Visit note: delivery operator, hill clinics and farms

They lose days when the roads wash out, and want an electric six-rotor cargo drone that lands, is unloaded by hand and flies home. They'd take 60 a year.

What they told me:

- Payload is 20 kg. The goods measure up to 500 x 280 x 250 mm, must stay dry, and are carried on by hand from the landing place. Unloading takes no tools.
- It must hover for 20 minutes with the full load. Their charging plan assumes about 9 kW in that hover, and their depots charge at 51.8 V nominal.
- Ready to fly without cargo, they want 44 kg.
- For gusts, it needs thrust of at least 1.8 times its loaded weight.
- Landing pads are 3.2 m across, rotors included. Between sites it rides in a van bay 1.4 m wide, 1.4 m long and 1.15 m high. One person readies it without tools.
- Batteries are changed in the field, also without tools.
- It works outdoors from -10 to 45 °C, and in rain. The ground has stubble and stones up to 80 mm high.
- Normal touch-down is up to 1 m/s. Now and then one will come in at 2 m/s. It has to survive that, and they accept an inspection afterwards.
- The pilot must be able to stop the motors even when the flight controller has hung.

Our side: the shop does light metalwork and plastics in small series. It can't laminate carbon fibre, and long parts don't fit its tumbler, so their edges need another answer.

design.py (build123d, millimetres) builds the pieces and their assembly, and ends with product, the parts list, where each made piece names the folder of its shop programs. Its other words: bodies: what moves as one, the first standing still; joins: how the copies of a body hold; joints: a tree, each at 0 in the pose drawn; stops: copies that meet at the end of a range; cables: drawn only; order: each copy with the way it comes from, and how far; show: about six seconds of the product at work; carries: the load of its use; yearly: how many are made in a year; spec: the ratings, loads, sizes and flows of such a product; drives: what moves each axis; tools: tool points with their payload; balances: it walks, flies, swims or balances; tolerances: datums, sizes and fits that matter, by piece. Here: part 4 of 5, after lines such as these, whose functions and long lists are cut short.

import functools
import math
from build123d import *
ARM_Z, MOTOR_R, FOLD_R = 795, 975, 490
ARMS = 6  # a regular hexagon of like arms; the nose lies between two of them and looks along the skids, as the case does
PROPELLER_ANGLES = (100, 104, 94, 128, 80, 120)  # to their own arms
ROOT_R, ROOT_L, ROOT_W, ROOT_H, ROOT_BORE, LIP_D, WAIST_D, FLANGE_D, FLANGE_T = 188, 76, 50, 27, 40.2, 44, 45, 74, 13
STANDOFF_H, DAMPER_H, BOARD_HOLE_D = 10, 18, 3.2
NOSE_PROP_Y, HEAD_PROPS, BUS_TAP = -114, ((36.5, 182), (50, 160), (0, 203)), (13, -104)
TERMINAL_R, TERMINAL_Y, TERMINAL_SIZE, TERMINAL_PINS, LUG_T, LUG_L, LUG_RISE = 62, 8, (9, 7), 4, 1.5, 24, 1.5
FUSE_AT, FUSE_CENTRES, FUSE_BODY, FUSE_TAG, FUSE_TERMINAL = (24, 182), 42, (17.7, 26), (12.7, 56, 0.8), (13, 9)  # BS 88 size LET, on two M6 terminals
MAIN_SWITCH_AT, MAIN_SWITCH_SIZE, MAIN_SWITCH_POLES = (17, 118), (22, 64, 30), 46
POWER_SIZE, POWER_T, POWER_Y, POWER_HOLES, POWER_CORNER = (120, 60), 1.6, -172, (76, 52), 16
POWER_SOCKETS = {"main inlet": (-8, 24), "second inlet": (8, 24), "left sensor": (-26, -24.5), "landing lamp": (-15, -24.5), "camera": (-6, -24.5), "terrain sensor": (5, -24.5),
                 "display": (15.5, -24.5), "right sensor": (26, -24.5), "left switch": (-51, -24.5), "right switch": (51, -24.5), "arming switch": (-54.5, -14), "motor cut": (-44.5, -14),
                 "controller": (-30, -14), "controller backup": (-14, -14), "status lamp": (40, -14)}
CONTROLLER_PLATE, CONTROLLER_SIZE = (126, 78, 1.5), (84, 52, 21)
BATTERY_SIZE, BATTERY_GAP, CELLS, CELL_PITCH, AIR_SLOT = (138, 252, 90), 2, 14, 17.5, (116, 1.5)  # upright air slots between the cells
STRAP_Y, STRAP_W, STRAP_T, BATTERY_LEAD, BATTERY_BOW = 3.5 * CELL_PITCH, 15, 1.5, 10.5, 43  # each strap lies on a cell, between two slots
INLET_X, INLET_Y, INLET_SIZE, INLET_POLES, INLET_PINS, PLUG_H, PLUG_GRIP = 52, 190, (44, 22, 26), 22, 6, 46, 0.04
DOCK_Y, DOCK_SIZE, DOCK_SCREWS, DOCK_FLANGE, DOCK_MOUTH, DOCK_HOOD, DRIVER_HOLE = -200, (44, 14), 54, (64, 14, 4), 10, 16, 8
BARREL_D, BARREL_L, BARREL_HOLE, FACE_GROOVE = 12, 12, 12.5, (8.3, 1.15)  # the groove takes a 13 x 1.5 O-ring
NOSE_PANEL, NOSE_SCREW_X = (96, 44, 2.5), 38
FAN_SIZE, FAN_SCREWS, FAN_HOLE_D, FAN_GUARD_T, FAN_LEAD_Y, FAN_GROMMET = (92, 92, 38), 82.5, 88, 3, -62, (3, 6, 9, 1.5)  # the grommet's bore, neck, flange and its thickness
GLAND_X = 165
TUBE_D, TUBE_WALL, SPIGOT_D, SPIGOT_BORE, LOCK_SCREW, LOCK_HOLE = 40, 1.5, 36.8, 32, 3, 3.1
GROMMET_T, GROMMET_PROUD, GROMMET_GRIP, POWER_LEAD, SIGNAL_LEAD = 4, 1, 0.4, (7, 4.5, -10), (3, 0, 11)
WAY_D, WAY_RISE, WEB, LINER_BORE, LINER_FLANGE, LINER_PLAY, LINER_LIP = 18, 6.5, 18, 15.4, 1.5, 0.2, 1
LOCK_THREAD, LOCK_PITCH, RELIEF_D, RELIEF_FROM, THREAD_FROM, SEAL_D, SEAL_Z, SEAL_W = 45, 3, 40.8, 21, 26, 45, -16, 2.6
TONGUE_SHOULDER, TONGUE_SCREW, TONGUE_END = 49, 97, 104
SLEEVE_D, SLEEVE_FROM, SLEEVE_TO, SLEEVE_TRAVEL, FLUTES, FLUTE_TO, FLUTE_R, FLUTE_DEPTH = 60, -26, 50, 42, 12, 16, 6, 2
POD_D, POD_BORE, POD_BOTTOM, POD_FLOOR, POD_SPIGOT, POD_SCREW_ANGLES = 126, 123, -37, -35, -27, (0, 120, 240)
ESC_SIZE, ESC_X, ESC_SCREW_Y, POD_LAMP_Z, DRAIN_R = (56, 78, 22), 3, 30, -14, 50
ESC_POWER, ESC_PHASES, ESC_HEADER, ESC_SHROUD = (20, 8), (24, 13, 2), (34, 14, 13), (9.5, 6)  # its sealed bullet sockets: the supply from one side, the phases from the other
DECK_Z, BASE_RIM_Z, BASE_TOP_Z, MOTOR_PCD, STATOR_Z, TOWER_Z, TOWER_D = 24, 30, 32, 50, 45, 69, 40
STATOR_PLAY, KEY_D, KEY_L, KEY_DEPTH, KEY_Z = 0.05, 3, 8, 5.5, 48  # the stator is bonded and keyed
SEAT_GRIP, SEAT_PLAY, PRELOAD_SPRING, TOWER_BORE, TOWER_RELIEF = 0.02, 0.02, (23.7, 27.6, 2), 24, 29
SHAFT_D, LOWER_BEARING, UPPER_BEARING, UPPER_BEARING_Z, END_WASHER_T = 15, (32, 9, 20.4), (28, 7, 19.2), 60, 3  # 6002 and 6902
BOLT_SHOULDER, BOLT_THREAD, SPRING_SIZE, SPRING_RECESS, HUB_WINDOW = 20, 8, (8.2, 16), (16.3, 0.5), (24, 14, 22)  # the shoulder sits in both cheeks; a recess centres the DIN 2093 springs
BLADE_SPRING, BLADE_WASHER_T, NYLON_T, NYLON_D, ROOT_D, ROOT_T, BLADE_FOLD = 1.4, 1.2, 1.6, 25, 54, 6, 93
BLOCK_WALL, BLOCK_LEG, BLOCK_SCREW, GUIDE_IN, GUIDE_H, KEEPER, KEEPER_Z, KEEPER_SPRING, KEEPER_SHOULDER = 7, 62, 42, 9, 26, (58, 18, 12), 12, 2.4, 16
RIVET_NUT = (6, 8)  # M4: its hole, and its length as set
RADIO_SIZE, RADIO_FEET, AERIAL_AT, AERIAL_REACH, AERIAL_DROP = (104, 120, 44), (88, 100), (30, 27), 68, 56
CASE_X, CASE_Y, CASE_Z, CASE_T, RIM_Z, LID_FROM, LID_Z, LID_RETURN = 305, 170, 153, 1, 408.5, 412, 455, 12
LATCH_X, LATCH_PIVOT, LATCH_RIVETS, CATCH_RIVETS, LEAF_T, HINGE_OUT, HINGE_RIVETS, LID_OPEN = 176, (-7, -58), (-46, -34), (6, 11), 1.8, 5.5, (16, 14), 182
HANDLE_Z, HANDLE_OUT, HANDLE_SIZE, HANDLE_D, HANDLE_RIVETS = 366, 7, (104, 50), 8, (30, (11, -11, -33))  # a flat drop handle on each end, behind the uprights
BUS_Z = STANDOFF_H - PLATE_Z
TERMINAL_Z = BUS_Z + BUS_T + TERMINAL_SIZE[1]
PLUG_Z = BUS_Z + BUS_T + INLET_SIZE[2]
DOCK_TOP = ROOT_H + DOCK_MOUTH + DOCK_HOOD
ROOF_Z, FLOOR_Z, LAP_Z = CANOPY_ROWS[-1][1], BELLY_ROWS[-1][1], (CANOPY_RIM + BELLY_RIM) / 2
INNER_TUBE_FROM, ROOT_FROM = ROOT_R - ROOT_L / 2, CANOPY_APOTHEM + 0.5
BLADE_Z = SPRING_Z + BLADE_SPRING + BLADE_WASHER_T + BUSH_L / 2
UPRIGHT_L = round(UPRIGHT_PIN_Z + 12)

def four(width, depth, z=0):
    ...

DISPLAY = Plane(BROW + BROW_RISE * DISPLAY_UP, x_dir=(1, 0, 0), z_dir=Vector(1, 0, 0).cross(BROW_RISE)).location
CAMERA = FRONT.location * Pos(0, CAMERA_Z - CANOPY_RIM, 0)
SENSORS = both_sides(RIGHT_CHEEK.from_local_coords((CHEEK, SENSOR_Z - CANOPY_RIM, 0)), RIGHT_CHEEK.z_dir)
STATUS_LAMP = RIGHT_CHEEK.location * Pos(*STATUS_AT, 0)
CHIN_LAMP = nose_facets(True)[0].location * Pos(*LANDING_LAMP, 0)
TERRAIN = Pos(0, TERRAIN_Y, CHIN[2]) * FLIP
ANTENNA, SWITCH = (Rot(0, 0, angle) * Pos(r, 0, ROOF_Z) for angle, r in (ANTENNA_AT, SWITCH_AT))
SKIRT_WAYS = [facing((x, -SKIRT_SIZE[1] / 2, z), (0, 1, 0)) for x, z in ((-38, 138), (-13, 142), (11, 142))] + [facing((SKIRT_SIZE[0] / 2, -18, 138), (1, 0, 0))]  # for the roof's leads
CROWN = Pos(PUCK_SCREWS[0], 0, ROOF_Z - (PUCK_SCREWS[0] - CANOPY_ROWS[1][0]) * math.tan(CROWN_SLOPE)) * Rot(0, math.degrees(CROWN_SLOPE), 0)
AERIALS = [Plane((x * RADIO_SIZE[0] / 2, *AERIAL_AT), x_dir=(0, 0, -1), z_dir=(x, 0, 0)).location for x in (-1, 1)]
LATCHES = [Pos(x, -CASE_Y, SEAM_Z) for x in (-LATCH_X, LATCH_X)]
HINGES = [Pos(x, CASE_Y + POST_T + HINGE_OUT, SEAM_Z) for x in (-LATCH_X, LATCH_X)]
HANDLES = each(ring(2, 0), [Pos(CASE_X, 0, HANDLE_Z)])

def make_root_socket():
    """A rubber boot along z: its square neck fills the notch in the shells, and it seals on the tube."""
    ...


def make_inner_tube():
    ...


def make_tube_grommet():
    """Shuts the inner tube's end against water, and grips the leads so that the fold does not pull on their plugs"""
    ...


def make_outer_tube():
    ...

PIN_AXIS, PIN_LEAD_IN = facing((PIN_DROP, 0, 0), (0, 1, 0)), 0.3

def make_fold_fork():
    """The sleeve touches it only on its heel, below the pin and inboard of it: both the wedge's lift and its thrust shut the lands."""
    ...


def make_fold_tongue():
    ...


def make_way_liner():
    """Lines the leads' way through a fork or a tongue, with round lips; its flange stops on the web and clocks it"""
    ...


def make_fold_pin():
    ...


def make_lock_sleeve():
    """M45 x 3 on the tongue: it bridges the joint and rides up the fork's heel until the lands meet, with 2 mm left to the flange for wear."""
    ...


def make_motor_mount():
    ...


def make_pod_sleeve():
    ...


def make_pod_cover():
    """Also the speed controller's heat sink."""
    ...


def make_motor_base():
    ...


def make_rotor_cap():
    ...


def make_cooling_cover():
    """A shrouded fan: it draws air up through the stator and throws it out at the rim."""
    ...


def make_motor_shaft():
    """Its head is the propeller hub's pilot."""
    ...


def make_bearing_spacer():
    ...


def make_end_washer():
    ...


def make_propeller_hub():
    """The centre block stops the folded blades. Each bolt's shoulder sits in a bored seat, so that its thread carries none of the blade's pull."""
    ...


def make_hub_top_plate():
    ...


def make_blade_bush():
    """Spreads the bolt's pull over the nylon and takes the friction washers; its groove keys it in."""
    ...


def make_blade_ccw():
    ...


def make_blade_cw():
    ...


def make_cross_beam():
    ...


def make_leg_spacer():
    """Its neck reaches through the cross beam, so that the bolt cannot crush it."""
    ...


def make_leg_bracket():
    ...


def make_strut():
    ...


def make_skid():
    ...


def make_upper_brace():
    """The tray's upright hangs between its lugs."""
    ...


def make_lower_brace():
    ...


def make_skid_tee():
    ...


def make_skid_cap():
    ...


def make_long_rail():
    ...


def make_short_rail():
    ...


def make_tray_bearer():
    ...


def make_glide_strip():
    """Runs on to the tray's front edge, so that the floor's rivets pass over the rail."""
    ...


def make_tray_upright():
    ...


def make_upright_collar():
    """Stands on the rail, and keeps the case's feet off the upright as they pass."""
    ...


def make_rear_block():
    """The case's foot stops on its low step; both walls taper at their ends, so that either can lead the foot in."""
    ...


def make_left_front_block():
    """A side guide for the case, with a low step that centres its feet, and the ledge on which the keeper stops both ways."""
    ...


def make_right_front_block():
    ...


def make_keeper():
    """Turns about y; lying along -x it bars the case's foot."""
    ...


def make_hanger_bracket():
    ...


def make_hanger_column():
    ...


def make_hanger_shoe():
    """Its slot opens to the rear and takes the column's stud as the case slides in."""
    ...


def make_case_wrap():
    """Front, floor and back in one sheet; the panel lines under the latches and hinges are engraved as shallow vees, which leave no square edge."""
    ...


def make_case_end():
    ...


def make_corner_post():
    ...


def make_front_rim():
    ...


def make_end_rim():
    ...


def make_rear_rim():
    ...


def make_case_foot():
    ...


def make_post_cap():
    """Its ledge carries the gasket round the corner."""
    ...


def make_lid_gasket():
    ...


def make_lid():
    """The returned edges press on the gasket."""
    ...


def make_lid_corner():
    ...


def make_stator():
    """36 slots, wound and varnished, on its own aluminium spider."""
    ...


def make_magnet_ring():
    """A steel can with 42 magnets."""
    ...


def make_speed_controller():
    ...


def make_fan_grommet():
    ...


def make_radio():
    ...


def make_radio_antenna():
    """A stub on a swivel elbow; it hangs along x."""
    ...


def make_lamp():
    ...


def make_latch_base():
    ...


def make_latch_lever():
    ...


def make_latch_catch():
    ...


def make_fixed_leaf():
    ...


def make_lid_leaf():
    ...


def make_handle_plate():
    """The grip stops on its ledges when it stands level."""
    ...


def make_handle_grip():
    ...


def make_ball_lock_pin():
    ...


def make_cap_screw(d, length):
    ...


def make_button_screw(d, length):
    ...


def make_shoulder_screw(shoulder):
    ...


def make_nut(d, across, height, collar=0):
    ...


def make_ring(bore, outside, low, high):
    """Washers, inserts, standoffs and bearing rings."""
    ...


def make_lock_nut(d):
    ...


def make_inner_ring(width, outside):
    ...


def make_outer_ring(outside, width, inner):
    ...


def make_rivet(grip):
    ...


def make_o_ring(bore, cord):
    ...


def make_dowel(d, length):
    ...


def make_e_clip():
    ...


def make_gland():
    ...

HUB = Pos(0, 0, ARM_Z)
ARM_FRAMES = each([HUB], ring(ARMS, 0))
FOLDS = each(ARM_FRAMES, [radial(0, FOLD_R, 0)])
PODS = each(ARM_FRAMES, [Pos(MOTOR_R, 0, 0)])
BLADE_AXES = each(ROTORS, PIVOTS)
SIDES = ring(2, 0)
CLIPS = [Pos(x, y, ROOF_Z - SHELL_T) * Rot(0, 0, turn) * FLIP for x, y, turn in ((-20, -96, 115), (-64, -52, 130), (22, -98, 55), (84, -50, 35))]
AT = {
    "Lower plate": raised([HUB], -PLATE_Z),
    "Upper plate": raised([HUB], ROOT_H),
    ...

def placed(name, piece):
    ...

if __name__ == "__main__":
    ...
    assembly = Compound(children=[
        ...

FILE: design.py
        *placed("Fan grommet", make_fan_grommet()),  # Fan grommet
        *placed("Fan screw", make_cap_screw(4, 50)),  # Fan screw
        *placed("Fan nut", make_lock_nut(4)),  # Fan nut
        *placed("Gland", make_gland()),  # Gland
        *placed("Gland nut", make_nut(12, 18, 6)),  # Gland nut
        *placed("Inner tube", make_inner_tube()),  # Inner tube
        *placed("Tube grommet", make_tube_grommet()),  # Tube grommet
        *placed("Root socket", make_root_socket()),  # Root socket
        *placed("Fold fork", make_fold_fork()),  # Fold fork
        *placed("Fork screw", make_button_screw(LOCK_SCREW, 5)),  # Fork screw, thread lock
        *placed("Sleeve seal", make_o_ring(SEAL_D, 2)),  # Sleeve seal
        *placed("Fold pin", make_fold_pin()),  # Fold pin
        *placed("Pin clip", make_e_clip()),  # Pin clip
        *placed("Fold tongue", make_fold_tongue()),  # Fold tongue
        *placed("Fork liner", make_way_liner()),  # Fork liner
        *placed("Tongue liner", make_way_liner()),  # Tongue liner
        *placed("Tongue screw", make_button_screw(LOCK_SCREW, 5)),  # Tongue screw, thread lock
        *placed("Lock sleeve", make_lock_sleeve()),  # Lock sleeve
        *placed("Outer tube", make_outer_tube()),  # Outer tube
        *placed("Motor mount", make_motor_mount()),  # Motor mount
        *placed("Pinch screw", make_cap_screw(4, 16)),  # Pinch screw, thread lock
        *placed("Mount screw", make_button_screw(LOCK_SCREW, 6)),  # Mount screw, thread lock
        *placed("Motor screw", make_cap_screw(4, 14)),  # Motor screw, thread lock
        *placed("Pod sleeve", make_pod_sleeve()),  # Pod sleeve
        *placed("Pod lamp", make_lamp()),  # Pod lamp
        *placed("Pod cover", make_pod_cover()),  # Pod cover
        *placed("Pod screw", make_button_screw(3, 6)),  # Pod screw, thread lock
        *placed("Speed controller", make_speed_controller()),  # Speed controller
        *placed("Controller screw", make_button_screw(3, 8)),  # Controller screw, thread lock
        *placed("Motor base", make_motor_base()),  # Motor base
        *placed("Stator key", make_dowel(KEY_D, KEY_L)),  # Stator key
        *placed("Stator", make_stator()),  # Stator
        *placed("Lower outer ring", make_outer_ring(*LOWER_BEARING)),  # Lower outer ring
        *placed("Preload spring", make_ring(*PRELOAD_SPRING[:2], 0, PRELOAD_SPRING[2])),  # Preload spring
        *placed("Upper outer ring", make_outer_ring(*UPPER_BEARING)),  # Upper outer ring
        *placed("Lower inner ring", make_inner_ring(*LOWER_BEARING[1:])),  # Lower inner ring
        *placed("Upper inner ring", make_inner_ring(*UPPER_BEARING[1:])),  # Upper inner ring
        *placed("Bearing spacer", make_bearing_spacer()),  # Bearing spacer
        *placed("Motor shaft", make_motor_shaft()),  # Motor shaft
        *placed("End washer", make_end_washer()),  # End washer
        *placed("End screw", make_button_screw(6, 16)),  # End screw, thread lock
        *placed("Rotor cap", make_rotor_cap()),  # Rotor cap
        *placed("Magnet ring", make_magnet_ring()),  # Magnet ring
        *placed("Cooling cover", make_cooling_cover()),  # Cooling cover
        *placed("Propeller hub", make_propeller_hub()),  # Propeller hub
        *placed("Hub top plate", make_hub_top_plate()),  # Hub top plate
        *placed("Hub screw", make_cap_screw(4, 40)),  # Hub screw, thread lock
        *placed("Blade bolt", make_shoulder_screw(BOLT_SHOULDER)),  # Blade bolt, thread lock
        *placed("Lower blade washer", make_ring(8.2, NYLON_D, 0, BLADE_WASHER_T)),  # Lower blade washer
        *placed("Blade spring", make_ring(*SPRING_SIZE, 0, BLADE_SPRING)),  # Blade spring
        *placed("Blade bush", make_blade_bush()),  # Blade bush
        *placed("Upper blade washer", make_ring(8.2, NYLON_D, 0, BLADE_WASHER_T)),  # Upper blade washer
        *placed("Blade ccw", make_blade_ccw()),  # Blade ccw
        *placed("Blade cw", make_blade_cw()),  # Blade cw
        *placed("Skid", make_skid()),  # Skid
        *placed("Skid cap", make_skid_cap()),  # Skid cap
        *placed("Skid tee", make_skid_tee()),  # Skid tee
        *placed("Skid bolt", make_cap_screw(4, 55)),  # Skid bolt
        *placed("Skid nut", make_lock_nut(4)),  # Skid nut
        *placed("Tee bolt", make_cap_screw(4, 20)),  # Tee bolt
        *placed("Tee nut", make_lock_nut(4)),  # Tee nut
        *placed("Strut", make_strut()),  # Strut
        *placed("Lower brace", make_lower_brace()),  # Lower brace
        *placed("Upper brace", make_upper_brace()),  # Upper brace
        *placed("Leg bracket", make_leg_bracket()),  # Leg bracket
        *placed("Strut screw", make_button_screw(LOCK_SCREW, 8)),  # Strut screw, thread lock
        *placed("Cross beam", make_cross_beam()),  # Cross beam
        *placed("Beam bolt", make_button_screw(5, 40)),  # Beam bolt
        *placed("Beam nut", make_lock_nut(5)),  # Beam nut
        *placed("Leg spacer", make_leg_spacer()),  # Leg spacer
        *placed("Leg bolt", make_cap_screw(6, 75)),  # Leg bolt, thread lock
        *placed("Long rail", make_long_rail()),  # Long rail
        *placed("Short rail", make_short_rail()),  # Short rail
        *placed("Tray bearer", make_tray_bearer()),  # Tray bearer
        *placed("Glide strip", make_glide_strip()),  # Glide strip
        *placed("Tray upright", make_tray_upright()),  # Tray upright
        *placed("Upright collar", make_upright_collar()),  # Upright collar
        *placed("Upright bolt", make_cap_screw(6, 85)),  # Upright bolt
        *placed("Upright nut", make_lock_nut(6)),  # Upright nut
        *placed("Rear block", make_rear_block()),  # Rear block
        *placed("Left front block", make_left_front_block()),  # Left front block
        *placed("Right front block", make_right_front_block()),  # Right front block
        *placed("Rail nut", make_ring(4, RIVET_NUT[0], -RIVET_NUT[1], 0)),  # Rail nut
        *placed("Block screw", make_button_screw(4, 16)),  # Block screw, thread lock
        *placed("Keeper insert", make_ring(6, 7, -10, 0)),  # Keeper insert
        *placed("Keeper", make_keeper()),  # Keeper
        *placed("Keeper spring", make_ring(10, 13.6, 0, KEEPER_SPRING)),  # Keeper spring
        *placed("Keeper washer", make_ring(8.4, 16, 0, NYLON_T)),  # Keeper washer
        *placed("Keeper bolt", make_shoulder_screw(KEEPER_SHOULDER)),  # Keeper bolt, thread lock
        *placed("Hanger bracket", make_hanger_bracket()),  # Hanger bracket
        *placed("Hanger nut", make_ring(4, RIVET_NUT[0], -RIVET_NUT[1], 0)),  # Hanger nut
        *placed("Hanger screw", make_button_screw(4, 10)),  # Hanger screw, thread lock
        *placed("Hanger column", make_hanger_column()),  # Hanger column
        *placed("Column screw", make_button_screw(4, 10)),  # Column screw, thread lock
        *placed("Radio", make_radio()),  # Radio
        *placed("Radio antenna", make_radio_antenna()),  # Radio antenna
        *placed("Radio screw", make_button_screw(4, 10)),  # Radio screw, thread lock
        *placed("Case wrap", make_case_wrap()),  # Case wrap
        *placed("Case end", make_case_end()),  # Case end
        *placed("Corner post", make_corner_post()),  # Corner post
        *placed("Case foot", make_case_foot()),  # Case foot
        *placed("Post cap", make_post_cap()),  # Post cap
        *placed("Front rim", make_front_rim()),  # Front rim
        *placed("Rear rim", make_rear_rim()),  # Rear rim
        *placed("End rim", make_end_rim()),  # End rim
        *placed("Lid gasket", make_lid_gasket()),  # Lid gasket
        *placed("Floor rivet", make_rivet(2)),  # Floor rivet
        *placed("Post rivet", make_rivet(5.8)),  # Post rivet
        *placed("Latch base", make_latch_base()),  # Latch base
        *placed("Latch lever", make_latch_lever()),  # Latch lever
        *placed("Latch rivet", make_rivet(2.8)),  # Latch rivet
        *placed("Handle plate", make_handle_plate()),  # Handle plate
        *placed("Handle grip", make_handle_grip()),  # Handle grip
        *placed("Handle rivet", make_rivet(2.8)),  # Handle rivet
        *placed("Fixed leaf", make_fixed_leaf()),  # Fixed leaf
        *placed("Lid leaf", make_lid_leaf()),  # Lid leaf
        *placed("Hinge rivet", make_rivet(4.3)),  # Hinge rivet
        *placed("Lid", make_lid()),  # Lid
        *placed("Lid corner", make_lid_corner()),  # Lid corner
        *placed("Corner rivet", make_rivet(4.3)),  # Corner rivet
        *placed("Latch catch", make_latch_catch()),  # Latch catch
        *placed("Catch rivet", make_rivet(2.8)),  # Catch rivet
        *placed("Leaf rivet", make_rivet(2.8)),  # Leaf rivet
        *placed("Hanger shoe", make_hanger_shoe()),  # Hanger shoe
        *placed("Shoe bolt", make_button_screw(5, 25)),  # Shoe bolt
        *placed("Shoe nut", make_lock_nut(5)),  # Shoe nut
        *placed("Hanger pin", make_ball_lock_pin()),  # Hanger pin
    ])


# ---- The product's lists

# Screws that end in a plain metal thread, with no lock nut
LOCKED = ("Root screw", "Plate screw", "Terminal screw", "Fuse screw", "Board screw", "Bay screw", "Socket screw", "Fork screw", "Tongue screw", "Pinch screw", "Mount screw", "Motor screw", "Pod screw", "Controller screw", "End screw", "Hub screw", "Blade bolt",
          "Strut screw", "Leg bolt", "Block screw", "Keeper bolt", "Hanger screw", "Column screw", "Radio screw")


def titled(name):
    return f"{name}, thread lock" if name in LOCKED else name


def copies(*names, k=0, of=1):
    """The copies of these pieces; with k and of, those of the k-th of so many like sets."""
    return [f"{titled(name)}-{n + 1}" for name in names for n in range(k * len(AT[name]) // of, (k + 1) * len(AT[name]) // of)]


def point(at, *local):
    return [round(v, 3) for v in (at * Pos(*(local or (0, 0, 0)))).position]


def heading(at, *local):
    return [round(v, 5) + 0.0 for v in (at * Pos(*local)).position - at.position]


def joined(kind, first, second):
    """Each copy of the first piece to its share of the second's copies."""
    a, b = copies(first), copies(second)
    count = max(len(a), len(b))
    return [[a[n * len(a) // count], b[n * len(b) // count], kind] for n in range(count)]

UP, DOWN, OUT, IN = (0, 0, 1), (0, 0, -1), (1, 0, 0), (-1, 0, 0)


def put(names, way=UP, travel=40, **how):
    """Steps for copies that come from that way in their own frames."""
    steps = {}
    for copy in names:
        name, n = copy.rsplit("-", 1)
        steps.setdefault(tuple(heading(AT[name.split(",")[0]][int(n) - 1], *way)), []).append(copy)
    return [{"put": batch, "from": list(direction), "travel": travel, **how} for direction, batch in steps.items()]


def bring(group, at, way, travel):
    return [{"put": ["@" + group], "from": heading(at, *way), "travel": travel}]


def thread(male, d, pitch, start, end, x=0, y=0):
    return {"male": male, "d": d, "pitch": pitch, "from": [x, y, start], "to": [x, y, end]}


def made(material, finish, *names, **more):
    return {name: {"folder": name.lower().replace(" ", "_"), "material": material, "finish": finish, **more} for name in names}


def bought(what, *names, **more):
    return {titled(name): {"bought": what, **more} for name in names}


def unit(what, name, grams, finish="black plastic", **more):
    return bought(what, name, finish=finish, grams=grams, **more)


BLACK, ANODISED, SILVER, PLASTIC = "#1c1c1e paint", "#1c1c1e anodised aluminium", "aluminium", "#1e1e20 plastic"
BLACK_ZINC = "#1c1c1e zinc steel"
DARK, DARK_RIVET = {"finish": BLACK_ZINC}, {"finish": ANODISED}
HARD_CLINCH = {"material": "stainless steel 420", "finish": "stainless steel"}  # hardened, to clinch into 7075
BARREL_THREAD = [thread(True, BARREL_D, 1, 0, -BARREL_L)]
PIECES = {
    **made("aluminium 6061-T6", ANODISED, "Root block", "Inner tube", "Outer tube", "Motor mount", "Pod sleeve", "Pod cover", "Upper brace", "Leg bracket", "Leg spacer", "Hanger column"),
    **made("aluminium 7075-T6", ANODISED, "Lower plate", "Upper plate", "Skid", "Strut", "Cross beam"),
    **made("aluminium 6061-T6", BLACK, "Long rail", "Short rail", "Tray bearer", "Tray upright"),
    **made("aluminium 6061-T6", "#4a4b4e anodised aluminium", "Motor base"),
    **made("aluminium 6061-T6", "#c8371e anodised aluminium", "Rotor cap"),
    **made("aluminium 7075-T6", ANODISED, "Propeller hub", "Hub top plate", "Blade bush"),
    **made("aluminium 7075-T6", ANODISED, "Fold fork"),
    **made("aluminium 7075-T6", ANODISED, "Fold tongue", threads=[thread(True, LOCK_THREAD, LOCK_PITCH, THREAD_FROM, TONGUE_SHOULDER)]),
    **made("aluminium 7075-T6", ANODISED, "Lock sleeve", threads=[thread(False, LOCK_THREAD, LOCK_PITCH, THREAD_FROM, SLEEVE_TO)]),
    **made("aluminium 5052-H32", ANODISED, "Hanger bracket"),
    **made("aluminium 5052-H32", SILVER, "Battery tray", "Controller plate", "Case wrap", "Case end", "Corner post", "Lid"),
    **made("aluminium 6063-T6", SILVER, "Front rim", "Rear rim", "End rim"),
    **made("aluminium 7075-T6", SILVER, "Bearing spacer"),
    **made("stainless steel 303", "stainless steel", "End washer"),
    **made("stainless steel 420", "stainless steel", "Fold pin", "Motor shaft"),
    **made("ASA", "#262628 plastic", "Canopy", "Belly"),
    **made("PA12", PLASTIC, "Shell post", "Nose panel", "Vent cover", "Puck base", "Dock hanger", "Left air skirt", "Right air skirt", "Cooling cover", "Skid tee", "Lower brace", "Rear block", "Left front block", "Right front block", "Keeper",
           "Upright collar", "Case foot", "Post cap", "Lid corner", "Hanger shoe"),
    **made("PA6-GF30", "#2b2b2d plastic", "Blade ccw", "Blade cw"),
    **made("PA12", PLASTIC, "Fork liner", "Tongue liner", folder="way_liner"),
    **made("rubber EPDM", "black rubber", "Skid cap", "Root socket", "Tube grommet"),
    **made("foam", "black rubber", "Battery pad", "Lid gasket"),
    **made("FR4", "#17603a plastic", "Distribution board", "Power board"),
    **unit("frameless outrunner motor 110 x 20, 100 rpm/V, 51.8 V 4600 W peak", "Stator", 520, "copper"),
    **unit("frameless outrunner motor 110 x 20, 100 rpm/V, 51.8 V 4600 W peak", "Magnet ring", 330, BLACK),
    **unit("potted FOC speed controller 60 V 120 A, IP67, with sealed 6 mm bullet sockets, CAN plug and lamp output", "Speed controller", 170, threads=[thread(False, 3, 0.5, 0, 8, y=y) for y in (-ESC_SCREW_Y, ESC_SCREW_Y)]),
    **unit("air-cooled lithium-ion pouch battery pack 14S 51.8 V 30 Ah, 300 A peak, 21 milliohm, with thermistors and a CAN board for balancing and protection alarms", "Battery", 6200, "#35383d plastic"),
    **unit("press-fit solid-state battery switch 100 V 150 A, 300 A peak, 0.6 milliohm, blocks both ways, latching, with precharge, ON input and opto OFF input", "Main switch", 80),
    **unit("bolt-down fuse BS 88 size LET 180 A, 150 V DC, breaks 50 kA", "Main fuse", 25, "#d8d4c8 plastic"),
    **unit("class T fuse 60 A, 125 V DC, breaks 20 kA, in press-fit clips under an insulating cover", "Arm fuse", 15),
    **unit("press-fit screw terminal M6, 250 A", "Fuse terminal", 11, "brass", material="brass C360", threads=[thread(False, 6, 1, FUSE_TERMINAL[1], 0.5)]),
    **unit("cam-buckle webbing strap 15 mm", "Battery strap", 28, material="fabric", flexible=True),
    **unit("press-fit battery socket 60 V 300 A, two poles and four signal pins", "Battery socket", 55),
    **unit("battery plug 60 V 300 A, two poles and four signal pins", "Battery plug", 55),
    **unit("blind-mate panel socket 12 V 2 A, 24 ways and one coax", "Dock socket", 12, threads=[thread(False, 3, 0.5, 0, -DOCK_FLANGE[2], x * DOCK_SCREWS / 2) for x in (-1, 1)]),
    **unit("floating blind-mate plug 12 V 2 A, 24 ways and one coax", "Dock plug", 16),
    **unit("self-adhesive nylon cable clip 12 x 12", "Cable clip", 0.4, material="PA6"),
    **unit("self-adhesive water-repellent vent mesh 126, half open", "Vent mesh", 2, material="fabric"),
    **unit("press-fit screw terminal M5, 160 A", "Arm terminal", 4.5, "brass", material="brass C360", threads=[thread(False, 5, 0.8, TERMINAL_SIZE[1], 0.5)]),
    **unit("tinned copper ring lug M5 for 8 AWG, 100 A, with heat-shrink sleeve", "Arm lug", 3.5, "copper", material="copper"),
    **bought("EPDM foam tape 20 x 2", "Battery spacer", finish="black rubber", material="foam", grams=0.5),
    **bought("EPDM foam tape 15 x 2", "Side liner", "End liner", finish="black rubber", material="foam", grams=1),
    **bought("EPDM foam tape 6 x 6", "Skirt tape", finish="black rubber", material="foam", grams=5),
    **unit("rubber bobbin mount 7 x 18, M3", "Damper", 3, "black rubber", threads=[thread(True, 3, 0.5, 0, -7), thread(False, 3, 0.5, DAMPER_H, DAMPER_H - 6)]),
    **unit("axial fan 92 x 38, 48 V 31 W (36 to 60 V), IP68, 30 L/s at 300 Pa, slowed by its own thermistor in the cold", "Fan", 230),
    **unit("fan guard 92", "Fan guard", 10),
    **unit("self-adhesive water-repellent vent mesh 92, half open", "Fan mesh", 1, material="fabric"),
    **unit("rubber grommet for a 3 mm lead in a 6 mm hole", "Fan grommet", 0.3, "black rubber", material="rubber EPDM"),
    **unit("captive knurled thumb screw M4 x 10 with nylon patch", "Canopy screw", 3, BLACK_ZINC, material="stainless steel 303", threads=[thread(True, 4, 0.7, 0, -10)]),
    **unit("flight controller 5 V 2.5 W with triple IMU, barometer, two supply inputs and two CAN buses", "Flight controller", 75),
    **unit("control link receiver 2.4 GHz 5 V 0.5 W with a second serial output", "Receiver", 25),
    **unit("video and telemetry radio 12 V 8 W, IP67, with two antenna ports and a second serial output", "Radio", 450, BLACK, threads=[thread(False, 4, 0.7, 0, 10, at.position.X, at.position.Y) for at in four(*RADIO_FEET)]
           + [{**thread(False, BARREL_D, 1, 0, 0), "from": point(at), "to": point(at, 0, 0, -BARREL_L - 1)} for at in AERIALS]),
    **unit("elbow stub antenna 5.8 GHz, IP67, M12 mount", "Radio antenna", 25, threads=BARREL_THREAD),
    **unit("pilot's camera 12 V 2 W, M12 barrel", "Camera", 12, threads=BARREL_THREAD),
    **unit("laser range sensor 5 V 0.5 W, M12 barrel", "Range sensor", 10, threads=BARREL_THREAD),
    **unit("stub antenna 2.4 GHz, M12 mount", "Antenna", 25, threads=BARREL_THREAD),
    **unit("power-on push switch, momentary, 5 V, IP67, M12", "Arming switch", 20, threads=BARREL_THREAD),
    **unit("status display 5 V 0.5 W, IP67, M12 stud", "Display", 25, "#23231a plastic", threads=BARREL_THREAD),
    **unit("RTK satellite receiver with compass 5 V 1 W, CAN", "Satellite puck", 110),
    **unit("LED panel lamp 8 mm 12 V 0.3 W", "Body lamp", 2, "#c9c9c0 plastic"),
    **unit("LED panel lamp 8 mm 12 V 0.3 W", "Pod lamp", 2, "#c9c9c0 plastic"),
    **bought("EPDM foam tape 7 x 4", "Shell gasket", "Nose gasket", finish="black rubber", material="foam", grams=1),
    **unit("self-adhesive nylon glide strip 16 x 3, on elastic foam tape", "Glide strip", 12, material="PA6"),
    **unit("over-centre case latch 30 x 90", "Latch base", 14, BLACK_ZINC),
    **unit("over-centre case latch 30 x 90", "Latch lever", 26, BLACK_ZINC),
    **unit("catch plate for a case latch", "Latch catch", 6, BLACK_ZINC),
    **unit("torque hinge 50 x 42, 1.3 N m", "Fixed leaf", 22, BLACK_ZINC),
    **unit("torque hinge 50 x 42, 1.3 N m", "Lid leaf", 18, BLACK_ZINC),
    **unit("aluminium drop handle 120 x 72 with return spring, 300 N", "Handle plate", 38, SILVER),
    **unit("aluminium drop handle 120 x 72 with return spring, 300 N", "Handle grip", 35, ANODISED),
    **unit("ball-lock pin 8 x 80", "Hanger pin", 45, BLACK_ZINC),
    **bought("low-head shoulder screw 8 x 20 M6", "Blade bolt", material="alloy steel 42CrMo4", threads=[thread(True, 6, 1, -BOLT_SHOULDER, -BOLT_SHOULDER - BOLT_THREAD)], **DARK),
    **bought("low-head shoulder screw 8 x 16 M6", "Keeper bolt", material="alloy steel 42CrMo4", threads=[thread(True, 6, 1, -KEEPER_SHOULDER, -KEEPER_SHOULDER - BOLT_THREAD)], **DARK),
    **bought("BEARING 6002", "Lower outer ring", "Lower inner ring"),
    **bought("BEARING 6902", "Upper outer ring", "Upper inner ring"),
    **bought("ISO7380 M3x5", "Fork screw", "Tongue screw", **DARK),
    **bought("ISO7380 M3x6", "Board screw", "Mount screw", "Pod screw", **DARK),
    **bought("ISO7380 M3x8", "Socket screw", "Controller screw", "Strut screw", **DARK),
    **bought("ISO7380 M3x10", "Nose screw", **DARK),
    **bought("ISO7380 M4x6", "Root screw", **DARK),
    **bought("ISO7380 M4x8", "Bay screw", **DARK),
    **bought("ISO7380 M4x10", "Shell screw", "Trim screw", "Hanger screw", "Column screw", "Radio screw", **DARK),
    **bought("ISO7380 M4x16", "Block screw", **DARK),
    **bought("ISO7380 M5x6", "Terminal screw", finish="zinc steel"),
    **bought("ISO7380 M5x25", "Shoe bolt", **DARK),
    **bought("ISO7380 M5x40", "Beam bolt", **DARK),
    **bought("ISO7380 M6x8", "Fuse screw", finish="zinc steel"),
    **bought("ISO7380 M6x12", "Plate screw", **DARK),
    **bought("ISO7380 M6x16", "End screw", **DARK),
    **bought("ISO4762 M4x14", "Motor screw", **DARK),
    **bought("ISO4762 M4x16", "Pinch screw", **DARK),
    **bought("ISO4762 M4x20", "Tee bolt", **DARK),
    **bought("ISO4762 M4x40", "Hub screw", **DARK),
    **bought("ISO4762 M4x50", "Fan screw", **DARK),
    **bought("ISO4762 M4x55", "Skid bolt", **DARK),
    **bought("ISO4762 M6x75", "Leg bolt", **DARK),
    **bought("ISO4762 M6x85", "Upright bolt", **DARK),
    **bought("TAPPING 2.9x9.5", "Roof screw", "Dock screw", **DARK),
    **bought("TAPPING 3.5x13", "Post screw", **DARK),
    **bought("ISO2338 3x8", "Stator key"),
    **bought("ISO2338 6x8", "Root pin"),
    **bought("ISO10511 M3", "Nose nut"),
    **bought("ISO10511 M4", "Tee nut", "Skid nut", "Fan nut", "Trim nut", **DARK),
    **bought("ISO7040 M5", "Beam nut", "Shoe nut", **DARK),
    **bought("ISO7040 M6", "Upright nut", **DARK),
    **bought("flush blind rivet nut M4", "Rail nut", "Hanger nut", material="aluminium 5052-H32", finish=SILVER, threads=[thread(False, 4, 0.7, 0, -RIVET_NUT[1])]),
    **bought("ISO4035 M12x1", "Panel nut"),
    **bought("ISO4035 M12x1.5", "Gland nut"),
    **bought("CLINCH M4", "Bay nut", **HARD_CLINCH),
    **bought("CLINCH M6", "Leg nut", **HARD_CLINCH),
    **bought("STANDOFF M3x10", "Standoff", **HARD_CLINCH),
    **bought("INSERT M4x8", "Shell insert"),
    **bought("INSERT M6x10", "Keeper insert"),
    **unit("pair of disc springs DIN 2093 16 x 8.2 x 0.4 in series, free length 1.8, 110 N at 1.4", "Blade spring", 1, "stainless steel", material="stainless spring steel 301"),
    **unit("crest-to-crest wave spring 13.6 x 10, free length 4.3, 80 N at 2.4", "Keeper spring", 0.5, "stainless steel", material="stainless spring steel 301"),
    **unit("wave spring 27.6 x 23.7 for a 28 mm bearing, free length 3.3, 67 N at 2", "Preload spring", 0.8, "stainless steel", material="stainless spring steel 301"),
    **bought("nylon thrust washer 8.2 x 25 x 1.2", "Lower blade washer", "Upper blade washer", material="PA6", finish=PLASTIC),
    **bought("NYLON M3", "Vent washer", finish=PLASTIC),
    **bought("NYLON M4", "Shell washer", "Trim washer", finish=PLASTIC),
    **bought("NYLON M8", "Keeper washer", finish=PLASTIC),
    **bought("DIN6799 6", "Pin clip"),
    **bought("ORING 13x1.5", "Panel seal"),
    **bought("ORING 45x2", "Sleeve seal"),
    **bought("GLAND M12", "Gland", finish=PLASTIC),
    **bought("RIVET 3x2", "Floor rivet", finish=SILVER),
    **bought("RIVET 3x2.8", "Latch rivet", "Catch rivet", "Leaf rivet", "Handle rivet", **DARK_RIVET),
    **bought("RIVET 3x4.3", "Hinge rivet", "Corner rivet", **DARK_RIVET),
    **bought("RIVET 3x5.8", "Post rivet", **DARK_RIVET),
}

OUTER_ARM = ("Fold tongue", "Tongue liner", "Tongue screw", "Outer tube", "Motor mount", "Pinch screw", "Mount screw", "Motor screw", "Pod sleeve", "Pod lamp", "Pod cover", "Pod screw", "Speed controller",
             "Controller screw", "Motor base", "Stator key", "Stator", "Lower outer ring", "Preload spring", "Upper outer ring")
ROTOR = ("Lower inner ring", "Upper inner ring", "Bearing spacer", "Motor shaft", "End washer", "End screw", "Rotor cap", "Magnet ring", "Cooling cover", "Propeller hub", "Hub top plate", "Hub screw",
         "Blade bolt", "Blade spring", "Lower blade washer", "Upper blade washer")
CASE = ("Case wrap", "Case end", "Corner post", "Case foot", "Post cap", "Front rim", "Rear rim", "End rim", "Lid gasket", "Floor rivet", "Post rivet", "Latch base", "Latch rivet", "Fixed leaf", "Hinge rivet",
        "Handle plate", "Handle rivet")
LID = ("Lid", "Lid corner", "Corner rivet", "Latch catch", "Catch rivet", "Lid leaf", "Leaf rivet", "Hanger shoe", "Shoe bolt", "Shoe nut")
BLADES = [copy for k in range(ARMS) for copy in copies("Blade cw" if k % 2 else "Blade ccw", k=k // 2, of=ARMS // 2)]
SLEEVE_TURNS, CASE_TRAVEL, PIN_TRAVEL = 360 * SLEEVE_TRAVEL / LOCK_PITCH, 600, 90
BODIES, JOINTS, STOPS, DRIVES = {"frame": copies("Lower plate")}, [], [], []


def joint(name, kind, on, body, members, at, axis, **more):
    BODIES[body] = members
    JOINTS.append({"name": name, "type": kind, "on": on, "moves": body, "at": point(at), "axis": heading(at, *axis), **more})


def stop(name, at, *between):
    STOPS.append({"joint": name, "at": at, "between": list(between)})


for k, n in enumerate(range(1, ARMS + 1)):
    joint(f"fold {n}", "hinge", "frame", f"outer arm {n}", copies(*OUTER_ARM, k=k, of=ARMS), FOLDS[k] * PIN_AXIS, UP, range=[0, 90], after={f"lock {n}": SLEEVE_TURNS},
          holds_by=[f"Lock sleeve-{n}", f"Fold fork-{n}"])
    stop(f"fold {n}", 0, f"Fold tongue-{n}", f"Fold fork-{n}")
    stop(f"fold {n}", 90, f"Fold tongue-{n}", f"Fold fork-{n}")
    joint(f"lock {n}", "screw", f"outer arm {n}", f"sleeve {n}", [f"Lock sleeve-{n}"], FOLDS[k], UP, range=[0, SLEEVE_TURNS], pitch=LOCK_PITCH, comes_out=True, holds_by=[f"Sleeve seal-{n}", f"Lock sleeve-{n}"])
    joint(f"rotor {n}", "hinge", f"outer arm {n}", f"bell {n}", copies(*ROTOR, k=k, of=ARMS), PODS[k], UP)
    DRIVES.append({"joint": f"rotor {n}", "by": [f"Stator-{n}", f"Magnet ring-{n}"], "rated": 5.5, "peak": 11, "speed": 22200, "brake": False})
for k, blade in enumerate(BLADES):
    name = f"blade fold {k + 1}"
    joint(name, "hinge", f"bell {k // 2 + 1}", f"blade {k + 1}", [blade, f"Blade bush-{k + 1}"], BLADE_AXES[k] * Pos(0, 0, BLADE_Z), UP, range=[-BLADE_FOLD, BLADE_FOLD], holds_by=[f"Lower blade washer-{k + 1}", f"Blade bush-{k + 1}"])
KEEPERS_UP, LATCHES_OPEN = {"keeper 1": 90, "keeper 2": 90}, {"latch 1": 90, "latch 2": 90}
joint("case", "slide", "frame", "case", copies(*CASE), Pos(0, 0, CASE_Z), (0, -1, 0), range=[0, CASE_TRAVEL], comes_out=True, after=KEEPERS_UP)
stop("case", 0, "Case foot-1", "Rear block-1")
joint("lid", "hinge", "case", "lid", copies(*LID), HINGES[0], IN, range=[0, LID_OPEN], after={**KEEPERS_UP, "case": CASE_TRAVEL, **LATCHES_OPEN}, holds_by=["Fixed leaf-1", "Lid leaf-1"])
joint("pin", "slide", "lid", "pin", copies("Hanger pin"), AT["Hanger pin"][0], UP, range=[0, PIN_TRAVEL], loose=True)
for k, n in enumerate((1, 2)):
    joint(f"keeper {n}", "hinge", "frame", f"keeper {n}", [f"Keeper-{n}"], AT["Keeper"][k], (0, 1, 0), range=[0, 90], holds_by=[f"Keeper spring-{n}", f"Keeper-{n}"])
    joint(f"handle {n}", "hinge", "case", f"handle {n}", [f"Handle grip-{n}"], HANDLES[k] * Pos(HANDLE_OUT, 0, 0), (0, -1, 0), range=[0, 90], after={**KEEPERS_UP, "case": CASE_TRAVEL}, holds_by="hand")
    joint(f"latch {n}", "hinge", "case", f"latch {n}", [f"Latch lever-{n}"], LATCHES[k] * Pos(0, *LATCH_PIVOT), OUT, range=[0, 90], holds_by=[f"Latch base-{n}", f"Latch lever-{n}"])

JOINS = [
    *[join for pair in (("Leg nut", "Lower plate"), ("Root pin", "Root block"), ("Standoff", "Lower plate"), ("Bay nut", "Upper plate"), ("Stator key", "Motor base"), ("Lower outer ring", "Motor base"),
                        ("Arm terminal", "Distribution board"), ("Arm fuse", "Distribution board"), ("Fuse terminal", "Distribution board"), ("Main switch", "Distribution board"), ("Battery socket", "Distribution board"),
                        ("Skid cap", "Skid"), ("Root socket", "Inner tube"), ("Tube grommet", "Inner tube")) for join in joined("press", *pair)],
    *[join for pair in (("Battery plug", "Battery socket"), ("Shell insert", "Shell post")) for join in joined("press", *pair)],
    ["Keeper insert-1", "Left front block-1", "press"], ["Keeper insert-2", "Right front block-1", "press"],
    *[[nut, rail, "crimp"] for nut, rail in zip(copies("Rail nut"), ("Short rail-1", "Long rail-1", "Long rail-1", "Short rail-2", "Short rail-2", "Long rail-2", "Long rail-2", "Short rail-1"))],
    *[[nut, beam, "crimp"] for nut, beam in zip(copies("Hanger nut"), 2 * copies("Cross beam"))],
    # Epoxy in the arms, legs, motors and rims; elastic sealant under the nose panel, puck base, lamps, cooling covers and upright collars; self-adhesive backs on tapes, pads, clips and avionics
    *[join for pair in (("Root block", "Inner tube"), ("Fold fork", "Inner tube"), ("Fold tongue", "Outer tube"), ("Fork liner", "Fold fork"), ("Tongue liner", "Fold tongue"),
                        ("Stator", "Motor base"), ("Upper outer ring", "Motor base"), ("Magnet ring", "Rotor cap"), ("Cooling cover", "Rotor cap"), ("Pod lamp", "Pod sleeve"),
                        ("Strut", "Lower brace"), ("Strut", "Upper brace"), ("Strut", "Leg bracket"), ("Upright collar", "Short rail"), ("Glide strip", "Tray bearer"), ("Flight controller", "Controller plate"), ("Receiver", "Lower plate"),
                        ("Battery pad", "Battery tray"), ("Side liner", "Battery tray"), ("End liner", "Battery tray"),
                        ("Shell gasket", "Belly"), ("Nose gasket", "Belly"), ("Nose panel", "Canopy"),
                        ("Puck base", "Canopy"), ("Dock hanger", "Canopy"), ("Left air skirt", "Canopy"), ("Right air skirt", "Canopy"), ("Skirt tape", "Left air skirt"), ("Skirt tape", "Right air skirt"),
                        ("Vent mesh", "Canopy"), ("Fan mesh", "Fan guard"), ("Cable clip", "Canopy"), ("Satellite puck", "Puck base"), ("Front rim", "Case wrap"),
                        ("Rear rim", "Case wrap"), ("End rim", "Case end"), ("Lid gasket", "Front rim"), ("Lid gasket", "Rear rim"), ("Lid gasket", "End rim")) for join in joined("glue", *pair)],
    ["Body lamp-1", "Canopy-1", "glue"], ["Body lamp-2", "Belly-1", "glue"], ["Fan grommet-1", "Belly-1", "snap"],
    *[[strip, "Battery-1", "glue"] for strip in copies("Battery spacer")],
    *[[blade, bush, "overmould"] for blade, bush in zip(BLADES, copies("Blade bush"))],
    *joined("clamp", "Motor mount", "Outer tube"), *joined("clamp", "Skid tee", "Strut"),
    *[[rail, other, "weld"] for rail in copies("Long rail") for other in copies("Short rail", "Tray bearer")], *joined("weld", "Tray upright", "Short rail"),
]


def arm_steps(k):
    """The groups that make one arm with its motor."""
    own, n, blades = lambda *names: copies(*names, k=k, of=ARMS), k + 1, (2 * k, 2 * k + 1)
    return [
        {"group": f"bell {n}", "steps": put(own("Rotor cap")) + put(own("Magnet ring"), DOWN) + put(own("Cooling cover"))},
        {"group": f"motor {n}", "steps": put(own("Motor base")) + put(own("Lower outer ring", "Lower inner ring"), DOWN) + put(own("Bearing spacer")) + put(own("Preload spring"))
         + put(own("Upper outer ring", "Upper inner ring")) + put(own("Stator key")) + put(own("Stator")) + bring(f"bell {n}", PODS[k], UP, 60) + put(own("Motor shaft"), UP, 90) + put(own("End washer")) + put(own("End screw"))},
        {"group": f"pod cover {n}", "steps": put(own("Pod cover")) + put(own("Speed controller")) + put(own("Controller screw"))},
        {"group": f"arm {n}", "steps": put(own("Fold fork")) + put(own("Sleeve seal"), in_place="opened") + put(own("Fold tongue")) + put(own("Fork liner", "Tongue liner"), UP, 110) + put(own("Fold pin")) + put(own("Pin clip"), IN, 20)
         + put(own("Inner tube"), DOWN, 70) + put(own("Fork screw")) + put(own("Outer tube"), UP, 80) + put(own("Lock sleeve"), UP, 500) + put(own("Tongue screw")) + put(own("Root socket"), DOWN, 200)
         + put(own("Root block"), DOWN, 90) + put(own("Root screw")) + put(own("Root pin")) + put(own("Tube grommet"), DOWN)
         + put(own("Motor mount"), OUT, 80) + put(own("Mount screw")) + put(own("Pinch screw")) + bring(f"motor {n}", PODS[k], UP, 40) + put(own("Motor screw")) + put(own("Pod sleeve"), DOWN, 90)
         + put(own("Pod lamp")) + bring(f"pod cover {n}", PODS[k], DOWN, 50) + put(own("Pod screw"))},
        *[{"group": f"blade {m + 1}", "steps": put([f"Blade bush-{m + 1}"]) + put([BLADES[m]])} for m in blades],
        {"group": f"propeller {n}", "steps": put(own("Propeller hub")) + put(own("Blade spring")) + put(own("Lower blade washer"))
         + [step for m in blades for step in bring(f"blade {m + 1}", HUB, UP, 40)] + put(own("Upper blade washer"))
         + put(own("Hub top plate")) + put(own("Blade bolt"))},
    ]


def leg_steps(k):
    own = lambda *names: copies(*names, k=k, of=2)
    tees = own("Skid tee")
    return {"group": f"leg {k + 1}", "steps": put(own("Skid")) + put(tees[:1], (0, -1, 0), 330) + put(tees[1:], (0, 1, 0), 330) + put(own("Skid cap"), DOWN, 70) + put(own("Skid bolt"), UP, 70) + put(own("Skid nut"))
            + put(own("Strut"), UP, 110) + put(own("Tee bolt")) + put(own("Tee nut")) + put(own("Lower brace"), UP, 620) + put(own("Upper brace"), UP, 320) + put(own("Leg bracket"), UP, 90) + put(own("Strut screw"))}


def run(*names):
    """Pieces that go in one after the other along their own axes."""
    return [step for name in names for step in put(copies(name), UP, 90 if "bolt" in name else 40)]


def half(name, k):
    return copies(name, k=k, of=2)


DIAGONAL = (math.sqrt(0.5), math.sqrt(0.5), 0)
ORDER = [
    *[group for k in range(ARMS) for group in arm_steps(k)],
    {"group": "upper deck", "steps": run("Upper plate", "Bay nut") + put(copies("Dock socket"), DOWN) + run("Socket screw")},
    {"group": "belly", "steps": run("Belly", "Gland", "Gland nut") + put(copies("Fan"), DOWN) + put(copies("Fan guard"), DOWN) + put(copies("Fan screw"), UP, 60) + run("Fan nut", "Fan mesh", "Fan grommet")
     + put(["Panel seal-7"]) + put(["Range sensor-3"]) + put(["Panel nut-7"]) + put(["Body lamp-2"]) + put(copies("Shell gasket", "Nose gasket"), OUT, 20)},
    {"group": "bus", "steps": run("Distribution board", "Arm terminal", "Arm fuse", "Fuse terminal", "Main switch", "Battery socket")},
    {"group": "hub", "steps": run("Lower plate", "Leg nut") + put(copies("Standoff"), DOWN) + bring("bus", HUB, UP, 40)
     + run("Damper", "Power board") + put(copies("Board screw")[4:]) + run("Main fuse", "Fuse screw", "Receiver", "Shell post", "Shell insert") + put(half("Post screw", 0))
     + [step for k in range(ARMS) for step in bring(f"arm {k + 1}", HUB, UP, 80) + put(copies("Plate screw", k=k, of=2 * ARMS))] + run("Arm lug", "Terminal screw", "Controller plate")
     + put(copies("Board screw")[:4]) + run("Flight controller") + bring("upper deck", HUB, UP, 60) + put(half("Plate screw", 1))
     + put(half("Post screw", 1)) + run("Battery tray", "Bay screw", "Battery pad", "Side liner", "End liner")
     + bring("belly", HUB, DOWN, 80) + put(half("Shell washer", 0)) + run("Shell screw")},
    {"group": "canopy", "steps": run("Canopy", "Nose panel", "Nose screw", "Nose nut", "Trim washer", "Trim screw", "Trim nut") + put(copies("Panel seal")[:6]) + run("Camera") + put(copies("Range sensor")[:2]) + run("Antenna", "Arming switch", "Display") + put(copies("Panel nut")[:6], UP, 25)
     + put(["Body lamp-1", "Vent mesh-1"]) + run("Vent washer", "Vent cover", "Puck base", "Roof screw", "Satellite puck", "Cable clip") + put(copies("Left air skirt"), DOWN) + put(copies("Right air skirt"), DOWN)
     + put(copies("Skirt tape"), DOWN)
     + put(copies("Dock hanger"), DOWN) + put(copies("Dock plug"), DOWN) + run("Dock screw")},
    leg_steps(0), leg_steps(1),
    {"group": "tray", "steps": put(["Long rail-1"]) + put(copies("Short rail")) + put(["Long rail-2"]) + run("Tray bearer", "Tray upright", "Rail nut", "Glide strip") + put(copies("Upright collar"), UP, UPRIGHT_L)
     + put(copies("Rear block", "Left front block", "Right front block"), DIAGONAL, 80) + run("Block screw", "Keeper insert")},
    {"group": "hanger", "steps": run("Hanger bracket") + put(copies("Hanger column"), DOWN) + run("Column screw") + put(copies("Radio"), OUT, 170) + run("Radio screw", "Radio antenna")},
    {"group": "lid", "steps": run("Lid") + put(copies("Lid corner"), DIAGONAL, 70) + run("Corner rivet") + put(copies("Latch catch"), (0, -1, 0)) + run("Catch rivet", "Hanger shoe", "Shoe bolt", "Shoe nut")},
    {"group": "case", "steps": run("Case wrap") + put(copies("Case end"), OUT) + run("Floor rivet") + put(copies("Corner post"), DIAGONAL) + put(copies("Case foot"), DOWN)
     + run("Post cap", "Post rivet", "Front rim", "Rear rim", "End rim", "Lid gasket") + bring("lid", Pos(), UP, 40) + put(copies("Fixed leaf", "Lid leaf"), (0, 1, 0)) + run("Hinge rivet", "Leaf rivet")
     + put(copies("Latch base", "Latch lever"), (0, -1, 0)) + run("Latch rivet") + put(copies("Handle plate", "Handle grip"), OUT) + run("Handle rivet")},
    *run("Cross beam", "Hanger nut"), *bring("leg 1", SIDES[0], OUT, 70), *bring("leg 2", SIDES[1], OUT, 70), *run("Beam bolt", "Beam nut", "Leg spacer"), *bring("hub", HUB, UP, 80), *run("Leg bolt"),
    *bring("hanger", HUB, DOWN, 60), *run("Hanger screw"), *bring("tray", HUB, DOWN, 60), *run("Upright bolt", "Upright nut"),
    *put(["Battery-1"], UP, 120), *put(copies("Battery spacer"), OUT), *put(["Battery-2"], UP, 120), *put(copies("Battery strap"), in_place="threaded"), *put(copies("Battery plug"), UP, 50), *bring("canopy", HUB, UP, 160), *put(half("Shell washer", 1)), *run("Canopy screw"),
    *[step for k in range(ARMS) for step in bring(f"propeller {k + 1}", HUB, UP, 30)], *run("Hub screw"),
    *bring("case", Pos(), (0, -1, 0), CASE_TRAVEL), *put(copies("Hanger pin"), UP, PIN_TRAVEL),
    *put(["Keeper-1"], (0, 1, 0)), *put(["Keeper-2"], (0, -1, 0)), *run("Keeper spring", "Keeper washer", "Keeper bolt"),
]


def through(body, frame, *points):
    return [(body, Vector(point(frame, *p))) for p in points]


def into(frame, depth):
    """The last stretch of a lead, to the back of a unit in the shell."""
    return through("frame", HUB * frame, (0, 0, -depth - 16), (0, 0, -depth))


def hub(*points):
    return through("frame", HUB, *points)


def lead(d, colour, stops, cores=1):
    places = [place for _, place in stops]
    ways = [after - before for before, after in zip(places[:1] + places, places[1:] + places[-1:])]
    return {"d": d, "cores": cores, "finish": f"{colour} rubber", "through": [[body, list(place), [round(v, 3) for v in way.normalized()]] for (body, place), way in zip(stops, ways)]}


def pair(stops, across):
    """A red and a black wire side by side."""
    return [lead(1.4, colour, [(body, place + Vector(across) * side) for body, place in stops]) for colour, side in (("red", 0.75), ("black", -0.75))]


def board_socket(name, height=5):
    x, y = POWER_SOCKETS[name]
    return x, POWER_Y + y, BUS_Z + POWER_T + height


def service_coil(start, way_r):
    """Two loose turns in the inner tube pay out the 31 mm that the fold takes; half a turn more closes in to the liner, at way_r from the arm's axis."""
    first, pitch, r = 176, 100, 13.5
    stations = [(first + pitch * k / 6, r) for k in range(13)] + [(FOLD_R - 90, 11.5), (FOLD_R - 62, (11.5 + way_r) / 2), (FOLD_R - 30, way_r), (FOLD_R - WEB, way_r)]
    return [(x, r * math.cos(a := math.radians(start + 60 * min(k, 15))), r * math.sin(a)) for k, (x, r) in enumerate(stations)]


def in_grommet(size, side=1):
    _, beside, above = size
    return [(INNER_TUBE_FROM - GROMMET_PROUD + along, side * beside, above) for along in (0, GROMMET_T)]


def phase_sweep(side):
    """Round the pod's wall and up through the motor's base: slack to let the cover down and reach the controller's sockets."""
    stations = ((37 - 3 * side, 65 + 14 * side, -5), (48 - 5 * side, 85 + 8 * side, 0), (51 - 5 * side, 108, 7), (48, 127 - 8 * side, 23), (48, 130 - 8 * side, STATOR_Z - 4))
    return [(r * math.cos(math.radians(angle)), r * math.sin(math.radians(angle)), z) for r, angle, z in stations]


def supply_sweep(side):
    """The same slack on the pod's other side."""
    return [(-44, 3.6 * side, 1), (-29 + 3 * side, -10 + 2 * side, 4), (-23 + 2 * side, -32, 5 + 4 * side), (-5, -49, 4 + 4 * side), (12 + 5 * side, -39 - 3 * side, -1 + 3 * side)]


def arm_leads(k):
    """Two 8 AWG leads in braided sleeves and a CAN lead through the fold's liners, three phases and the lamp's pair."""
    arm, outer, esc_top = ARM_FRAMES[k], f"outer arm {k + 1}", POD_FLOOR + ESC_SIZE[2]
    at_socket = lambda x, side, out=0: (x, side * (ESC_HEADER[1] / 2 + ESC_SHROUD[1] + out), esc_top + ESC_HEADER[2] / 2)
    at_lug = lambda y, out: (TERMINAL_R + LUG_L + out, TERMINAL_Y * y, TERMINAL_Z + LUG_RISE)
    onward = lambda coil: [(FOLD_R + along, *coil[-1][1:]) for along in (WEB, 40)]
    leads = []
    for colour, y, x in zip(("black", "red"), (1, -1), ESC_POWER):
        coil = service_coil(-23 * y - 90, 9.2)
        leads.append(lead(POWER_LEAD[0], colour, through("frame", arm, at_lug(-y, 0), at_lug(-y, 6), *in_grommet(POWER_LEAD, -y), *coil)
                          + through(outer, arm, *onward(coil), (720, 3.6 * y, -12)) + through(outer, PODS[k], (-70, 3.6 * y, -2), *supply_sweep(y), at_socket(x, -1, 6), at_socket(x, -1))))
    coil = service_coil(90, -1.2)
    leads.append(lead(SIGNAL_LEAD[0], "grey", through("frame", arm, (30 if k % 3 else CONTROLLER_SIZE[0] / 2, 0, 8), *in_grommet(SIGNAL_LEAD), *coil) + through(outer, arm, *onward(coil), (600, 11, -1), (720, 0, 6))
                      + through(outer, PODS[k], (-70, 0, 7), (-40, 2, 8), (-10, 2, 11), (24, 0, 11), (44, -14, 7), (42, -32, 2), (30, -30, -4), (27, -25, esc_top)), 4))
    leads += [lead(4, "black", through(outer, PODS[k], at_socket(x, 1), at_socket(x, 1, 5), *phase_sweep(side))) for side, x in zip((-1, 0, 1), ESC_PHASES)]
    lamp_loop = ((ESC_X + ESC_SIZE[0] / 2, -28, -22), (41, -31, -21), (47, -22, -19), (39, -9, -16), (43, -1, POD_LAMP_Z), (POD_D / 2 - 10, 0, POD_LAMP_Z))
    return leads + pair(through(outer, PODS[k], *lamp_loop), UP)


def battery_leads(x):
    """Two 25 mm2 leads and a CAN lead from a pack to its plug; a harness joins the socket's signal pins and the pack's main switch to the power board."""
    def bow(behind_middle):
        r, top, centre = BATTERY_BOW + behind_middle, PLUG_Z + PLUG_H, INLET_Y - BATTERY_BOW
        arc = [(centre + r * math.cos(k * math.pi / 12), top + r * math.sin(k * math.pi / 12)) for k in range(7)]
        return hub(*[(x * INLET_X, y, z) for y, z in (*arc, (BATTERY_SIZE[1] / 2, top + r))])

    (switch_x, switch_y), (width, length, _) = MAIN_SWITCH_AT, MAIN_SWITCH_SIZE
    onward = ((switch_x, switch_y - length / 2, 4), (22, 72, 9), (42, 46, 19), (52, 0, 19), (44, -50, 19), (21, -100, 18), (22, -136, 15), (44, -182, 8))
    branch = ((INLET_X, INLET_Y - INLET_SIZE[0] / 2, 2), (50, 156, 2), (41, 145, 0), (switch_x + width / 2, 142, -3))
    return [lead(BATTERY_LEAD, "red", bow(INLET_POLES / 2)), lead(BATTERY_LEAD, "black", bow(-INLET_POLES / 2)), lead(3, "grey", bow(0), 3), lead(3, "grey", hub(*[(x * a, b, c) for a, b, c in branch]), 3),
            lead(3.5, "grey", hub(*[(x * a, b, c) for a, b, c in onward], board_socket("left switch" if x < 0 else "right switch")), 6)]


def radio_lead(x):
    inside = ((CONTROLLER_SIZE[0] / 2, 18, 8), (72, 27, 9), (100, 38, -5), (118, 44, -27), (142, 38, -40), (161, 16, -40))
    gland = [(GLAND_X, 0, ARM_Z + FLOOR_Z + z) for z in (9, 0, -16, -30)]
    loop = (*gland, (152, -8, 650), (105, -10, 604), (RADIO_SIZE[0] / 2, 0, 596))
    return lead(6.5, "black", hub(*[(x * a, b, c) for a, b, c in inside]) + through("frame", Pos(), *[(x * a, b, c) for a, b, c in loop]), 6)


def below_dock(x, row):
    """A contact under the dock's socket; row is -1 in front and 1 behind."""
    return x, DOCK_Y + 3 * row, ROOT_H - DOCK_FLANGE[2]


def from_dock(x, row, z=DOCK_TOP - 10):
    """Where a lead leaves the front or the back of the plug's hood."""
    return x, DOCK_Y + row * DOCK_SIZE[1] / 2, z


def clipped(*clips):
    return [stop for at in clips for stop in through("frame", HUB * at, (-3, 0, 3.6), (3, 0, 3.6))]


ACROSS = heading(HUB, 1, 0, 0)

CANOPY_LEADS = [
    lead(3, "grey", hub(from_dock(0, -1), (0, -226, 39), (0, -245, 23)) + into(CAMERA, BARREL_L - NOSE_PANEL[2]), 4),
    *[lead(3, "grey", hub(from_dock(12 * x, -1), (22 * x, -226, 38)) + into(at, BARREL_L), 4) for x, at in zip((-1, 1), SENSORS)],
    *pair(hub(from_dock(19, -1), (30, -222, 34), (37, -243, 13)) + into(STATUS_LAMP, 10), UP),
    lead(3, "grey", hub((0, DOCK_Y - 3, DOCK_TOP), (0, -215, 60)) + into(DISPLAY, BARREL_L)[1:], 4),
    lead(2.5, "grey", hub(from_dock(-16, 1), (-19, -174, 56), (-28, -150, 104), (-35, -132, 131), point(SKIRT_WAYS[0]), (-45, -95, 135)) + into(SWITCH, BARREL_L)[1:], 2),
    lead(2.5, "black", hub(from_dock(-6, 1), (-7, -174, 58), (-9, -150, 114), (-11, -132, 136), point(SKIRT_WAYS[1])) + clipped(*CLIPS[:2]) + hub((-80, -28, 139), (-91, -8, 135)) + into(ANTENNA, BARREL_L)[1:], 2),
    lead(3, "grey", hub(from_dock(6, 1), (6, -174, 58), (6, -150, 114), (8, -132, 136), point(SKIRT_WAYS[2])) + clipped(*CLIPS[2:]) + hub((112, -29, 142), point(SKIRT_WAYS[3]), (148, -8, 130))
          + through("frame", HUB * CROWN, (0, 0, -3), (0, 0, 16)), 4),
]
CABLES = [
    *[cable for k in range(ARMS) for cable in arm_leads(k)], *battery_leads(-1), *battery_leads(1), *CANOPY_LEADS,
    *[lead(3, colour, hub((x * BUS_TAP[0] + dx, BUS_TAP[1], -10), (x * 12 + dx, -116, -3), (x * 9 + dx, -136, -3), (board_socket(name)[0] + dx, *board_socket(name, 8)[1:])))
      for x, name in ((-1, "main inlet"), (1, "second inlet")) for colour, dx in (("red", -2.5 * x), ("black", 2.5 * x))],
    lead(4, "grey", hub(board_socket("controller"), (-28, -170, 4), (-18, -124, 9), (-13, -60, 8), (-13, -CONTROLLER_SIZE[1] / 2, 8)), 10),
    lead(3, "grey", hub(board_socket("controller backup"), (-13, -172, 4), (-6, -124, 8), (-5, -60, 8), (-5, -CONTROLLER_SIZE[1] / 2, 8)), 4),
    lead(2.5, "grey", hub((-120, -92, -13), (-106, -96, 6), (-84, -102, 19), (-60, -118, 20), (-46, -150, 14), (-45, -176, 1), board_socket("motor cut")), 2),
    lead(FAN_GROMMET[0], "black", hub((0, BUS_TAP[1], -10), (5, -97, -2), (19, -90, -4), (27, -87, -19), (24, -81, -36), (8, -68, -46), *[(0, FAN_LEAD_Y, FLOOR_Z + z) for z in (7, 0, -6)], (0, -57, -81),
                                      (0, -FAN_SIZE[1] / 2, -85)), 2),
    *[lead(3, "grey", hub(board_socket(name), below_dock(x, -1)), cores) for name, x, cores in (("left sensor", -18, 4), ("camera", -6, 2), ("display", 8, 4), ("right sensor", 18, 4))],
    lead(2.5, "grey", hub(board_socket("arming switch"), (-40, -190, 8), below_dock(-18, 1)), 2),
    *pair(hub(board_socket("status lamp"), (30, -190, 6), below_dock(18, 1)), heading(HUB, 0, 1, 0)),
    lead(3, "grey", hub(board_socket("terrain sensor"), (4, -214, -9), (2, -233, -18)) + into(TERRAIN, BARREL_L), 4),
    *pair(hub(board_socket("landing lamp"), (-22, -228, -16)) + into(CHIN_LAMP, 10), ACROSS),
    lead(2.5, "black", hub((-123, -85, -13), (-105, -88, 6), (-81, -94, 19), (-53, -112, 21), (-35, -148, 20), (-22, -176, 14), (-12, -190, 13), below_dock(-6, 1)), 2),
    lead(3, "grey", hub((-126, -73, -13), (-100, -57, 3), (-62, -32, 9), (-CONTROLLER_SIZE[0] / 2, -18, 8)), 4),
    lead(3.5, "grey", hub((3, -CONTROLLER_SIZE[1] / 2, 8), (4, -60, 8), (10, -140, 6), (8, -182, 9), below_dock(6, 1)), 6),
    radio_lead(1), radio_lead(-1),
]


def spin(turns):
    return {f"rotor {k + 1}": 90 - angle + 360 * turns * (-1) ** k for k, angle in enumerate(PROPELLER_ANGLES)}


SHOW = [
    {"move": spin(9), "seconds": 3, "steady": True},
    {"move": {"pin": PIN_TRAVEL, **KEEPERS_UP}, "seconds": 0.6},
    {"move": {"case": 170}, "seconds": 0.9},
    {"move": {"case": 0}, "seconds": 0.7},
    {"move": {"pin": 0, "keeper 1": 0, "keeper 2": 0}, "seconds": 0.5},
    {"move": {**{f"blade fold {k + 1}": 80 * (-1) ** k for k in range(2 * ARMS)}, **{f"lock {k + 1}": SLEEVE_TURNS for k in range(ARMS)}}, "seconds": 1},
    {"move": {f"fold {k + 1}": 90 for k in range(ARMS)}, "seconds": 1.3},
]


def fit(r, z, size, **more):
    """A round face about the piece's z axis, on the side that has no screw hole."""
    return {"at": [-r, 0, z], "size": size, **more}
